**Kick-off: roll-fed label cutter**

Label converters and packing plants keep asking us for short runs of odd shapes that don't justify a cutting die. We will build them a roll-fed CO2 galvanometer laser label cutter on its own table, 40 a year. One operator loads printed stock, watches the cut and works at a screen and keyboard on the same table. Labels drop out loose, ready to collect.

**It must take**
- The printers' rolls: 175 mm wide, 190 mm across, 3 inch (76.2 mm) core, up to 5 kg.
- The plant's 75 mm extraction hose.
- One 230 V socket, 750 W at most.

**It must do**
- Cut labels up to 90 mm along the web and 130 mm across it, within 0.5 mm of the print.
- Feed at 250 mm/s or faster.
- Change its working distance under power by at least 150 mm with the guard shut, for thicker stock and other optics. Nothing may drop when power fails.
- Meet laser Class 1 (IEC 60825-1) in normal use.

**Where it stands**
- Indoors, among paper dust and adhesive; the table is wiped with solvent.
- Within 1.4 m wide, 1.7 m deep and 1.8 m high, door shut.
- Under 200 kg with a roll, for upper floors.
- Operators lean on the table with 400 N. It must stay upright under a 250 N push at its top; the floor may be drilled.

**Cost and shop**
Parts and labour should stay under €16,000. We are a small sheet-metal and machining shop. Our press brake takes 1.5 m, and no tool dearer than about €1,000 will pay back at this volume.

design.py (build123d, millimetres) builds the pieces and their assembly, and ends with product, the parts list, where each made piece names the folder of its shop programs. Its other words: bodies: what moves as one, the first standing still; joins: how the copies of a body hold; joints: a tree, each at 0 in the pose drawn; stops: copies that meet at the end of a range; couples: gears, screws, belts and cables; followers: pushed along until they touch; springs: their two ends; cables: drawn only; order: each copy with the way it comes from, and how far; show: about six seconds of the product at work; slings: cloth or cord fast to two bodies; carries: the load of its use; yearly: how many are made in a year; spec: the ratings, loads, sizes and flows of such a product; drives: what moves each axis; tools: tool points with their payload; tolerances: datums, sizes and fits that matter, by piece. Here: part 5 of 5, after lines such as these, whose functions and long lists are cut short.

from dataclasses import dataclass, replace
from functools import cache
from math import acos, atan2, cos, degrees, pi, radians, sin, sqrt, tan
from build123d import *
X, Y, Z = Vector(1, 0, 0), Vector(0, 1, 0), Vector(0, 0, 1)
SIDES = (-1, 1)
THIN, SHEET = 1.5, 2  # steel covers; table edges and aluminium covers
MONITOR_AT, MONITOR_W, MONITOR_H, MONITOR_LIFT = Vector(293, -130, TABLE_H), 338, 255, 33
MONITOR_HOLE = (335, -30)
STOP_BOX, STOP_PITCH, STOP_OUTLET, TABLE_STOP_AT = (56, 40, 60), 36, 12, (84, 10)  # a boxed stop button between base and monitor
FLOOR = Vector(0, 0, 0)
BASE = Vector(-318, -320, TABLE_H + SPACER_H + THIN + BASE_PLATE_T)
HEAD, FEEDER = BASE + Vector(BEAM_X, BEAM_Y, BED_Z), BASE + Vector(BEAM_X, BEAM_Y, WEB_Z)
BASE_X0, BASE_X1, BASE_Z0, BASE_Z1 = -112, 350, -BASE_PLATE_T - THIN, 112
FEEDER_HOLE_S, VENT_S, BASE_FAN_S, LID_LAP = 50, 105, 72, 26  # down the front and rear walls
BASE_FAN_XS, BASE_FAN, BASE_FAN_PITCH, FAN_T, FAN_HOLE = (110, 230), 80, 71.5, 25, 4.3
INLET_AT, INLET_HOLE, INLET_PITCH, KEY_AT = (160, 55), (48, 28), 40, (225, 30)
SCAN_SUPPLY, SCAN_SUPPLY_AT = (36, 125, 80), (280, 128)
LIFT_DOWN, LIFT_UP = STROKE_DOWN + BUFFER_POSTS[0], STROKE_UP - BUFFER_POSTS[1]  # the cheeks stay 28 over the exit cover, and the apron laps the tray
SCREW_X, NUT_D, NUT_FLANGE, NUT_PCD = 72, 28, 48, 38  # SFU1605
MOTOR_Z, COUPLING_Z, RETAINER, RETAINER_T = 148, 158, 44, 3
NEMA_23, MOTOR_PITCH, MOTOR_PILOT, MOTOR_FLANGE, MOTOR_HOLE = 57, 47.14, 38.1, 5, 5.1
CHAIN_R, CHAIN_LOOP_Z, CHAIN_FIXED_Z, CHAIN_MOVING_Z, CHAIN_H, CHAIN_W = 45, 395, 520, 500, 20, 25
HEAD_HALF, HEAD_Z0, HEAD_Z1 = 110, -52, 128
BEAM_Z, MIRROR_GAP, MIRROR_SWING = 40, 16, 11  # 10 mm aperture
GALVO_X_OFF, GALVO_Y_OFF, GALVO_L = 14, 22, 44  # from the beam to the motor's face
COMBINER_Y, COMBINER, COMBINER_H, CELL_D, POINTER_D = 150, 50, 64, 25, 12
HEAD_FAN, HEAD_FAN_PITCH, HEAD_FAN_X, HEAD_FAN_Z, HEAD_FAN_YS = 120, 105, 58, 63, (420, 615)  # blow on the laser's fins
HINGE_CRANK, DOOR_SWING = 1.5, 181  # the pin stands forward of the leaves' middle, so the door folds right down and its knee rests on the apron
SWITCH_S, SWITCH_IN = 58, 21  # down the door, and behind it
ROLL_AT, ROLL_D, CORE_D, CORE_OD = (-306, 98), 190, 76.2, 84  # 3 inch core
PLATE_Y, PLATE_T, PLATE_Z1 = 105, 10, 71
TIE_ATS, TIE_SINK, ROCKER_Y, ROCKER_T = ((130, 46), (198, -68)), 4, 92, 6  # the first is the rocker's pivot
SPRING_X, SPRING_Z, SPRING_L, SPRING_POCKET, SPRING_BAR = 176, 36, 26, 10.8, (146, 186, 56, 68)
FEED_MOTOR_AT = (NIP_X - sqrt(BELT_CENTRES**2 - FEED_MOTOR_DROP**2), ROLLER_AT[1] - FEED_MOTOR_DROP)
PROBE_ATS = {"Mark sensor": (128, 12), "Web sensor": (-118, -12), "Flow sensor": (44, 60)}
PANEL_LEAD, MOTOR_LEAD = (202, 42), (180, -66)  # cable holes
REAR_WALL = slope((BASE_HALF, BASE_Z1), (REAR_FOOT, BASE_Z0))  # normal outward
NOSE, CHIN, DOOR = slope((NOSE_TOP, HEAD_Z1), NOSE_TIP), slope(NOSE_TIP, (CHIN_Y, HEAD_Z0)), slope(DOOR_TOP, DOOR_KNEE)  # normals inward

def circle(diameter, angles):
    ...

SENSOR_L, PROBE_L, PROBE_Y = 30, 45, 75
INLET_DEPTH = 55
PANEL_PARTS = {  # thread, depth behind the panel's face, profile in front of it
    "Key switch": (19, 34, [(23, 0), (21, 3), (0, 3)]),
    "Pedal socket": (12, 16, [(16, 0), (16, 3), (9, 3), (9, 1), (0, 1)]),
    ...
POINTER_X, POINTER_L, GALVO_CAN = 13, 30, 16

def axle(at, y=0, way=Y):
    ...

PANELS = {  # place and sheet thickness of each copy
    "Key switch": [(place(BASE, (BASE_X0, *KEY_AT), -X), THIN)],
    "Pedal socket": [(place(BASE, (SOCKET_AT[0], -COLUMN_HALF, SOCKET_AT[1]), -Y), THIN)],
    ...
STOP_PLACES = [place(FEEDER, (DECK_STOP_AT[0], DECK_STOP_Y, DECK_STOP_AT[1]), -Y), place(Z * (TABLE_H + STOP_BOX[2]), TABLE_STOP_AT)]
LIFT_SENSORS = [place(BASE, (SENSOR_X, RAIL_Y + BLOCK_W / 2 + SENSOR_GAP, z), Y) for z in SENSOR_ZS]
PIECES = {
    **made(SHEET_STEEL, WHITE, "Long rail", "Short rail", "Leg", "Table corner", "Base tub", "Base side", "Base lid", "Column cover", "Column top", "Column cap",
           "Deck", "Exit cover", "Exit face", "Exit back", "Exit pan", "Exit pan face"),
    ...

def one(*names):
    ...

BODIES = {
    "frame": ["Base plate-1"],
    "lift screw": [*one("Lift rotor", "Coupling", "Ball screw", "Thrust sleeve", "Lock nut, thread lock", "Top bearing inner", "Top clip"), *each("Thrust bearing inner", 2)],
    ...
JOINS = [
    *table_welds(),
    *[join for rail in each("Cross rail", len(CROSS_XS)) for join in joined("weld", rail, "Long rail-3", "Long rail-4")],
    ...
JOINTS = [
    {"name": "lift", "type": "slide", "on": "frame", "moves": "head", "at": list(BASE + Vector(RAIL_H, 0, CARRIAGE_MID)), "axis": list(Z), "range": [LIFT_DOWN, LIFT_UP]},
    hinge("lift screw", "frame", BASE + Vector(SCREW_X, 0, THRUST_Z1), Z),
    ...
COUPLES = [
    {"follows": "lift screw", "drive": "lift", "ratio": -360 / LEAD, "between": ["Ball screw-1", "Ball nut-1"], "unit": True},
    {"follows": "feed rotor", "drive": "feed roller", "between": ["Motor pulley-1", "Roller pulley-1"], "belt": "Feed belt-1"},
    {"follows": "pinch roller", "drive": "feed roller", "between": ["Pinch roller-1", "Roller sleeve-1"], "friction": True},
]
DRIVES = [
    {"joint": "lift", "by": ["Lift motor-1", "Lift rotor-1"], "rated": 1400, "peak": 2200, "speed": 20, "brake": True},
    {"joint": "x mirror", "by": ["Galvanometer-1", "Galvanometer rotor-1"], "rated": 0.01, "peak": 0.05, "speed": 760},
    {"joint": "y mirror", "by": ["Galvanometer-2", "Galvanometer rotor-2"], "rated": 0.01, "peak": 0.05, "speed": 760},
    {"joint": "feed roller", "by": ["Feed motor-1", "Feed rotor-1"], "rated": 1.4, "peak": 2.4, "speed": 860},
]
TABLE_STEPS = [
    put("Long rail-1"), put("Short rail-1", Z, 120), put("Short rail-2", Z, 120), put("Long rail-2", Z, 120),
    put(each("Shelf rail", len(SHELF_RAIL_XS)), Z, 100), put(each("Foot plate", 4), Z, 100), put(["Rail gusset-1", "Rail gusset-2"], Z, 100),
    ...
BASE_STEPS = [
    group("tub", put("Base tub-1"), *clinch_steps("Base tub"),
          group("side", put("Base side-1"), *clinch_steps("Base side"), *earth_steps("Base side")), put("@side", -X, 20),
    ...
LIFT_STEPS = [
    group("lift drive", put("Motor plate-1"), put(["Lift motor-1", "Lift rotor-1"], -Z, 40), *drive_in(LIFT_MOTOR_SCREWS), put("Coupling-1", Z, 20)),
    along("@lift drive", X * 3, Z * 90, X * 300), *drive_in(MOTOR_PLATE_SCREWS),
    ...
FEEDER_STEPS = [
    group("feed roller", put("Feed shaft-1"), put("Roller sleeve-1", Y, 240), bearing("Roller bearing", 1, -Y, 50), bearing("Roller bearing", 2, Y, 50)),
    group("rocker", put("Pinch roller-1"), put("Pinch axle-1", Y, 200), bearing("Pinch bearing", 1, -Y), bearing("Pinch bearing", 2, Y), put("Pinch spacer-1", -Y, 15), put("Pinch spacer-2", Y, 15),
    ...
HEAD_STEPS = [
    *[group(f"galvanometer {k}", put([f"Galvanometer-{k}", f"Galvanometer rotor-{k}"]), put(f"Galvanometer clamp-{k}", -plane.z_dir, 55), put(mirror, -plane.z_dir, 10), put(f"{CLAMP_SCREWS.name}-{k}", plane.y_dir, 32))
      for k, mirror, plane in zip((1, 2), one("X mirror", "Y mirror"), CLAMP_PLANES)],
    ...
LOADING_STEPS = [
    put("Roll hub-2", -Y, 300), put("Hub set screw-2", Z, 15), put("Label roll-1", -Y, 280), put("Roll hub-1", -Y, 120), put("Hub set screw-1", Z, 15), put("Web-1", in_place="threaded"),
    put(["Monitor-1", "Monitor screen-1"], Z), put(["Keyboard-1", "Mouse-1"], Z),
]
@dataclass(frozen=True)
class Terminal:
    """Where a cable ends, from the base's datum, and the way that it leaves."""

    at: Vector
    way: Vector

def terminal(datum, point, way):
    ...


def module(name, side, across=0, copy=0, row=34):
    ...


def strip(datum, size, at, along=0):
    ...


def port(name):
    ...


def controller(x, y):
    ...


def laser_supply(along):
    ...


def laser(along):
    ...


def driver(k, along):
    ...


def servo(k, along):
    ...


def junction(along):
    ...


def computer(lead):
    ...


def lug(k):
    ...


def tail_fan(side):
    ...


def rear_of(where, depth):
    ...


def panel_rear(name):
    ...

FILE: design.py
def panel_side(name, copy, way, aside=(0, 0, 0)):
    d, depth, _ = PANEL_PARTS[name]
    return terminal(FLOOR, (PANELS[name][copy][0] * Pos(Z=4 - depth)).position + way * sqrt(d**2 / 4 - Vector(aside).length**2) + Vector(aside), way)


def probe(name):
    return rear_of(axle(PROBE_ATS[name], PROBE_Y), PROBE_L)


def stop_outlet(copy):
    return rear_of(STOP_PLACES[copy], -STOP_BOX[2] - 6)


def corners(start, moves, end):
    """Each move runs along one axis, to the coordinate that it names or else to the end's."""
    points = [start.at]
    for move in moves.split():
        point, k = list(points[-1]), "xyz".index(move[0])
        point[k] = float(move[1:]) if move[1:] else tuple(end.at)[k]
        points.append(Vector(point))
    return [*points, end.at]


def bent(body, radius, points):
    """Points and directions along a line whose square corners are rounded."""
    ways = [(b - a).normalized() for a, b in zip(points, points[1:])]
    stations = [(points[0], ways[0])]
    for corner, a, b in zip(points[1:], ways, ways[1:]):
        bend = [(corner - a * radius, a), (corner + (b - a) * radius * (1 - sqrt(0.5)), (a + b).normalized()), (corner + b * radius, b)]
        stations += bend[(bend[0][0] - stations[-1][0]).length < 1 :]
    stations[len(stations) - ((points[-1] - stations[-1][0]).length < 1) :] = [(points[-1], ways[-1])]
    return [[body, [round(value, 2) for value in BASE + at], [round(value, 3) for value in way]] for at, way in stations]


def wire(d, start, moves, end, body="frame", finish="black rubber"):
    return {"d": d, "finish": finish, "through": bent(body, BEND * d, corners(start, moves, end))}


def chain_mouths(lane):
    x, radius = CHAIN_LANES[lane]
    return Terminal(Vector(x, radius, CHAIN_FIXED_Z), Z), Terminal(Vector(x, -radius, CHAIN_MOVING_Z), Z)


def lifted(d, lane, start, up_the_column, in_the_head, end):
    """From the base up inside the spine, through the drag chain and the carriage's window, into the head."""
    (fixed, moving), (x, radius) = chain_mouths(lane), CHAIN_LANES[lane]
    loop = [["frame" if angle >= -90 else "head", list(BASE + Vector(x, y, CHAIN_LOOP_Z + z)), [0, z / radius, -y / radius]]
            for angle in range(0, -181, -45) for y, z in circle(2 * radius, [angle])]
    return {"d": d, "finish": "black rubber", "through": [*wire(d, start, up_the_column, fixed)["through"], *loop, *wire(d, moving, in_the_head, end, "head")["through"]]}


BEND = 3.5  # radius, in diameters
CHAIN_LANES = [(10, CHAIN_R + 4), (21, CHAIN_R + 4), (10, CHAIN_R - 4), (21, CHAIN_R - 4), (15.5, CHAIN_R)]
INLET_X, EARTH_WIRE = BASE_X0 + INLET_DEPTH, "green and yellow plastic"

# 230 V 4.5 A   inlet (switch, fuse, filter) > breaker > terminal block > control supply, and through both contactors the laser and scanner supplies
# Earth         inlet > its own screw in the base plate > a wire to a stud in each of the three covers round the mains; head, feeder and table carry PELV only
# 48 V 15 A     laser supply > laser source (10 A), and by a 4 A fuse each stepper driver 1 > lift motor and stepper driver 2 > feed motor;
#               a driver chops 4 A in the windings out of 1.2 A from the rail, so the rail carries 12.4 A
# +-15 V 5 A    scanner supply > servo drivers 1 and 2 > X and Y galvanometers (2 A each; the drivers' capacitors give the peaks), with their encoders in the same cables
# 24 V 4 A      control supply > computer and monitor, safety relay, IO board > six sensors, pedal, buttons, six fans
# 24 V, armed   IO board > a contact of the safety relay > emission lamp, an input of the controller, and the lift brake, which opens only while the lift button is held and driver 1 reports ready;
#               0.1 s after the button is let go, the board also takes driver 1's enable signal away
# 5 V 1 A       IO board > marking controller, speed dial, and the red pointer through its own switch
# Signals       computer > USB > controller > step and direction to both drivers, XY2-100 to the servo drivers, and on to the laser's gate
# Stop circuit  both stop buttons, door switch and key, in series on two channels > safety relay, which the feeder's reset button resets
#               > both contactors, which cut laser, steppers and galvanometers, and the armed rail
CABLES = [
    lifted(6, 1, laser_supply(-36), "x38 y-2 x-24 y z548 x", "z", laser(86)),
    lifted(5, 0, strip(BASE, SCAN_SUPPLY, SCAN_SUPPLY_AT, -40), "z106 x42 y12 x-26 z544 x y", "z530 x y", servo(1, 24)),
    lifted(5, 2, controller(-30, 28), "z106 y-32 x-26 y z538 x", "z536 x y", servo(1, 12)),
    lifted(4, 3, port("Head"), "z84 y x-34 z550 x", "z530 x y", junction(16)),
    lifted(3, 4, module("Safety relay", -1, -8), "z96 y42 x-14 z534 y18 x y", "z542 x142 y-325 z404 x200 z312 x170 y z", terminal(HEAD, DOOR.from_local_coords((SHEET + 12 - HEAD_HALF, SWITCH_S, SWITCH_IN)), X)),

    wire(5, terminal(BASE, (INLET_X, INLET_AT[0] - 10, INLET_AT[1] + 5), X), "x4 y88 z96 y x", module("Breaker", -1)),
    wire(3, terminal(BASE, (INLET_X, INLET_AT[0] + 16, INLET_AT[1] - 7), X), "x y152 z", lug(0), finish=EARTH_WIRE),
    wire(3, lug(1), "y170 x y", lug(4), finish=EARTH_WIRE),
    wire(3, lug(2), "y x", lug(5), finish=EARTH_WIRE),
    wire(3, lug(3), "y160 z y", lug(6), finish=EARTH_WIRE),
    wire(5, module("Breaker", 1, 13), "z68 x", module("Terminal block", 1, 5)),
    wire(5, module("Terminal block", 1, -5), "z74 x", module("Control supply", 1, -26)),
    wire(5, module("Terminal block", -1, 5), "z68 y76 x y", module("Contactor", -1, -5)),
    wire(4, module("Contactor", 1, -5), "z70 x178 z102 x", module("Contactor", 1, 5, 1)),
    wire(5, module("Contactor", -1, 5, 1), "z y", laser_supply(-22)),
    wire(4, module("Contactor", -1, 5, 1, row=26), "z104 y104 x y", strip(BASE, SCAN_SUPPLY, SCAN_SUPPLY_AT, 10)),
    wire(3, laser_supply(-60), "x y40 z60 y", module("Fuse terminal", -1)),
    wire(3, laser_supply(-48), "x z60 y", module("Fuse terminal", -1, copy=1)),
    wire(3, module("Fuse terminal", 1), "z96 x268 y x", driver(0, 38)),
    wire(3, module("Fuse terminal", 1, copy=1), "z80 y36 x z104 y", driver(1, 20)),
    wire(5, driver(0, -10), "z92 x196 z42 y46 z x", terminal(BASE, (SCREW_X, NEMA_23 / 2, MOTOR_Z - 70), Y)),
    wire(5, driver(1, -40), "z98 y-170 z62 y-250 x314 z125 x380 z x418 y", terminal(FEEDER, (FEED_MOTOR_AT[0] + NEMA_23 / 2, PLATE_Y - 60, MOTOR_LEAD[1]), X)),
    wire(3, controller(42, 12), "z86 x", driver(0, 24)),
    wire(3, controller(42, -16), "z88 y0 x y", driver(1, -22)),

    wire(4, module("Control supply", -1, 28), "z72 x142 y156 x y", port("Supply")),
    wire(3, module("Control supply", 1, 12), "z62 x", module("Safety relay", 1, -8)),
    wire(4, module("Control supply", -1, -26), "z72 y174 x24 z y", computer("24 V")),
    wire(4, controller(-40, 0), "z38 y110 x18 y174 z y", computer("USB")),
    wire(5, computer("Monitor"), "x540 y280 x z", terminal(MONITOR_AT, (MONITOR_HOLE[0] - MONITOR_AT.X, 14, 90), Y)),
    wire(4, port("Link"), "z38 x158 y x", controller(30, 28)),
    wire(3, port("Brake"), "z x", terminal(BASE, (SCREW_X, NEMA_23 / 2, MOTOR_Z - 104), Y)),
    wire(2.5, driver(0, 8), "z84 x z32 y", port("Driver")),
    wire(3, port("Relay"), "z90 x218 z66 y x", module("Safety relay", -1)),
    wire(3, port("Fan A"), "z76 y206 z x178 y", terminal(BASE, REAR_WALL.from_local_coords((BASE_FAN_XS[0] + BASE_FAN / 2, BASE_FAN_S, -FAN_T / 2)), X)),
    wire(3, port("Fan B"), "z76 y210 z y", terminal(BASE, REAR_WALL.from_local_coords((BASE_FAN_XS[1] - BASE_FAN / 2, BASE_FAN_S + 20, -FAN_T / 2)), -X)),
    wire(2.5, port("Low limit"), "z48 y112 x-14 z y148 x", rear_of(LIFT_SENSORS[0], SENSOR_L)),
    wire(2.5, port("Home"), "z42 y112 x-18 z y148 x", rear_of(LIFT_SENSORS[1], SENSOR_L)),
    wire(2.5, port("High limit"), "z32 x172 y112 x-22 z y148 x", rear_of(LIFT_SENSORS[2], SENSOR_L)),
    wire(2.5, port("Web"), "z28 x210 y-190 z x", probe("Web sensor")),
    wire(2.5, port("Flow"), "z28 y64 z72 y-178 x y-266 z", probe("Flow sensor")),
    wire(2.5, port("Mark"), "z28 y64 z74 x290 y-236 z94 x332 y-254 z120 x z", probe("Mark sensor")),

    wire(3, port("Pedal"), "z32 x4 y-162 x z", panel_rear("Pedal socket")),
    wire(4, port("Panel"), "z34 x152 y-144 z76 y-176 x284 y-256 x322 z x442 y", panel_side("Push button", 1, X, -Z * 6)),
    wire(3, panel_side("Push button", 0, X), "", panel_side("Push button", 1, -X)),
    wire(3, panel_side("Push button", 0, -Z), "", panel_side("Push button", 2, Z)),
    wire(3, panel_side("Push button", 2, X), "", panel_side("Speed dial", 0, -X)),

    wire(3, module("Safety relay", -1, 8), "z66 y84 z108 y-140 x38 z51 y-280 x z", stop_outlet(0)),
    wire(3, module("Safety relay", 1, 4, row=26), "z60 x12 y163 z-91 x y", stop_outlet(1)),
    wire(3, module("Safety relay", 1), "z66 x158 y z", panel_rear("Key switch")),
    wire(2, module("Safety relay", 1, 8), "z58 y208 x y", module("Contactor", 1, 3)),
    wire(2, module("Contactor", -1, 1), "z58 x", module("Contactor", -1, -2, 1)),

    wire(5, servo(1, -24), "z512 y", servo(0, 24), "head"),
    wire(3, servo(1, 0), "z x152 y", laser(74), "head"),
    wire(4, servo(0, -8), "z y", terminal(HEAD, (-MIRROR_GAP - 14, 0, BEAM_Z + GALVO_X_OFF + GALVO_L + GALVO_CAN / 2), -X), "head"),
    wire(4, servo(0, -24), "z510 y z", terminal(HEAD, (-14, -GALVO_Y_OFF - GALVO_L - GALVO_CAN / 2, BEAM_Z), -X), "head"),
    wire(3, junction(-6), "z x", terminal(HEAD, (HEAD_FAN_X + FAN_T / 2, HEAD_FAN_YS[0] - HEAD_FAN / 2, HEAD_FAN_Z), -Y), "head"),
    wire(3, junction(-1), "z x286 y58 x", terminal(HEAD, (HEAD_FAN_X + FAN_T / 2, HEAD_FAN_YS[1] - HEAD_FAN / 2, HEAD_FAN_Z), -Y), "head"),
    wire(3, junction(4), "z486 x344 y z", tail_fan(1), "head"),
    wire(3, junction(9), "z488 x136 z y", tail_fan(-1), "head"),
    wire(3, junction(-16), "z498 x286 y z", terminal(HEAD, (POINTER_X - MIRROR_GAP + POINTER_L, COMBINER_Y, BEAM_Z), X), "head"),
    wire(3, junction(-11), "z532 y z", panel_side("Emission lamp", 0, X), "head"),
]

product = {
    "name": "Roll-fed CO2 galvanometer laser label cutter on its table",
    "yearly": 40,
    "pieces": PIECES,
    "bodies": BODIES,
    "joins": JOINS,
    "joints": JOINTS,
    "couples": COUPLES,
    "drives": DRIVES,
    "tools": [{"on": "Scan lens-1", "at": list(HEAD + Z * (HEAD_Z0 + 3)), "payload_kg": 0}, {"on": "Unwind shaft-1", "at": list(FEEDER + Vector(ROLL_AT[0], 0, ROLL_AT[1])), "payload_kg": 5}],
    "stops": [
        {"joint": "lift", "at": LIFT_DOWN, "between": ["Carriage plate-1", "Buffer-1"]},
        {"joint": "lift", "at": LIFT_UP, "between": ["Carriage plate-1", "Buffer-3"]},
        {"joint": "door", "at": 0, "between": ["Door magnet-1", "Door switch-1"]},
        {"joint": "door", "at": DOOR_SWING, "between": ["Door-1", "Apron-1"]},
    ],
    "followers": [{"joint": "rocker", "between": ["Rocker arm-1", "Cam shaft-1"], "toward": 1}],
    "springs": [
        {"copy": f"Pinch spring-{k + 1}", "from": ["rocker", list(FEEDER + Vector(SPRING_X, y, SPRING_Z))], "to": ["frame", list(FEEDER + Vector(SPRING_X, y, SPRING_Z + SPRING_L))]}
        for k, y in enumerate(side * (ROCKER_Y + ROCKER_T / 2) for side in SIDES)],
    "slings": [[copy, "frame", "head"] for copy in one("Lower bellows", "Upper bellows", "Chamber bellows", "Drag chain")],
    "cables": CABLES,
    "carries": [{"on": ["Table top-1"], "newtons": 400}],  # the operator leans on it
    "tolerances": {"together": [["Spine foot", "Base plate"], ["Feeder arm", "Base plate"]]},
    "order": [*TABLE_STEPS, *BASE_STEPS, *LIFT_STEPS, *FEEDER_STEPS, *HEAD_STEPS, *LOADING_STEPS],
    "show": [
        {"move": {"door": 90, "cam": 90}, "seconds": 0.6},
        {"move": {"door": 0, "cam": 0}, "seconds": 0.6},
        {"move": {"lift": 70}, "seconds": 0.8},
        {"move": {"lift": -90}, "seconds": 1},
        {"move": {"lift": 0}, "seconds": 0.4},
        {"move": {"feed roller": 400, "unwind": 84, "inner idler": -571}, "seconds": 0.7},
        {"move": {"x mirror": 7, "y mirror": 5}, "seconds": 0.2},
        {"move": {"x mirror": -7}, "seconds": 0.3},
        {"move": {"y mirror": -5}, "seconds": 0.2},
        {"move": {"x mirror": 7}, "seconds": 0.3},
        {"move": {"y mirror": 5}, "seconds": 0.2},
        {"move": {"x mirror": 0, "y mirror": 0, "feed roller": 800, "unwind": 168, "inner idler": -1142}, "seconds": 0.7},
    ],
    "spec": {"grams": 155000, "volts": 230, "watts": 750},
}
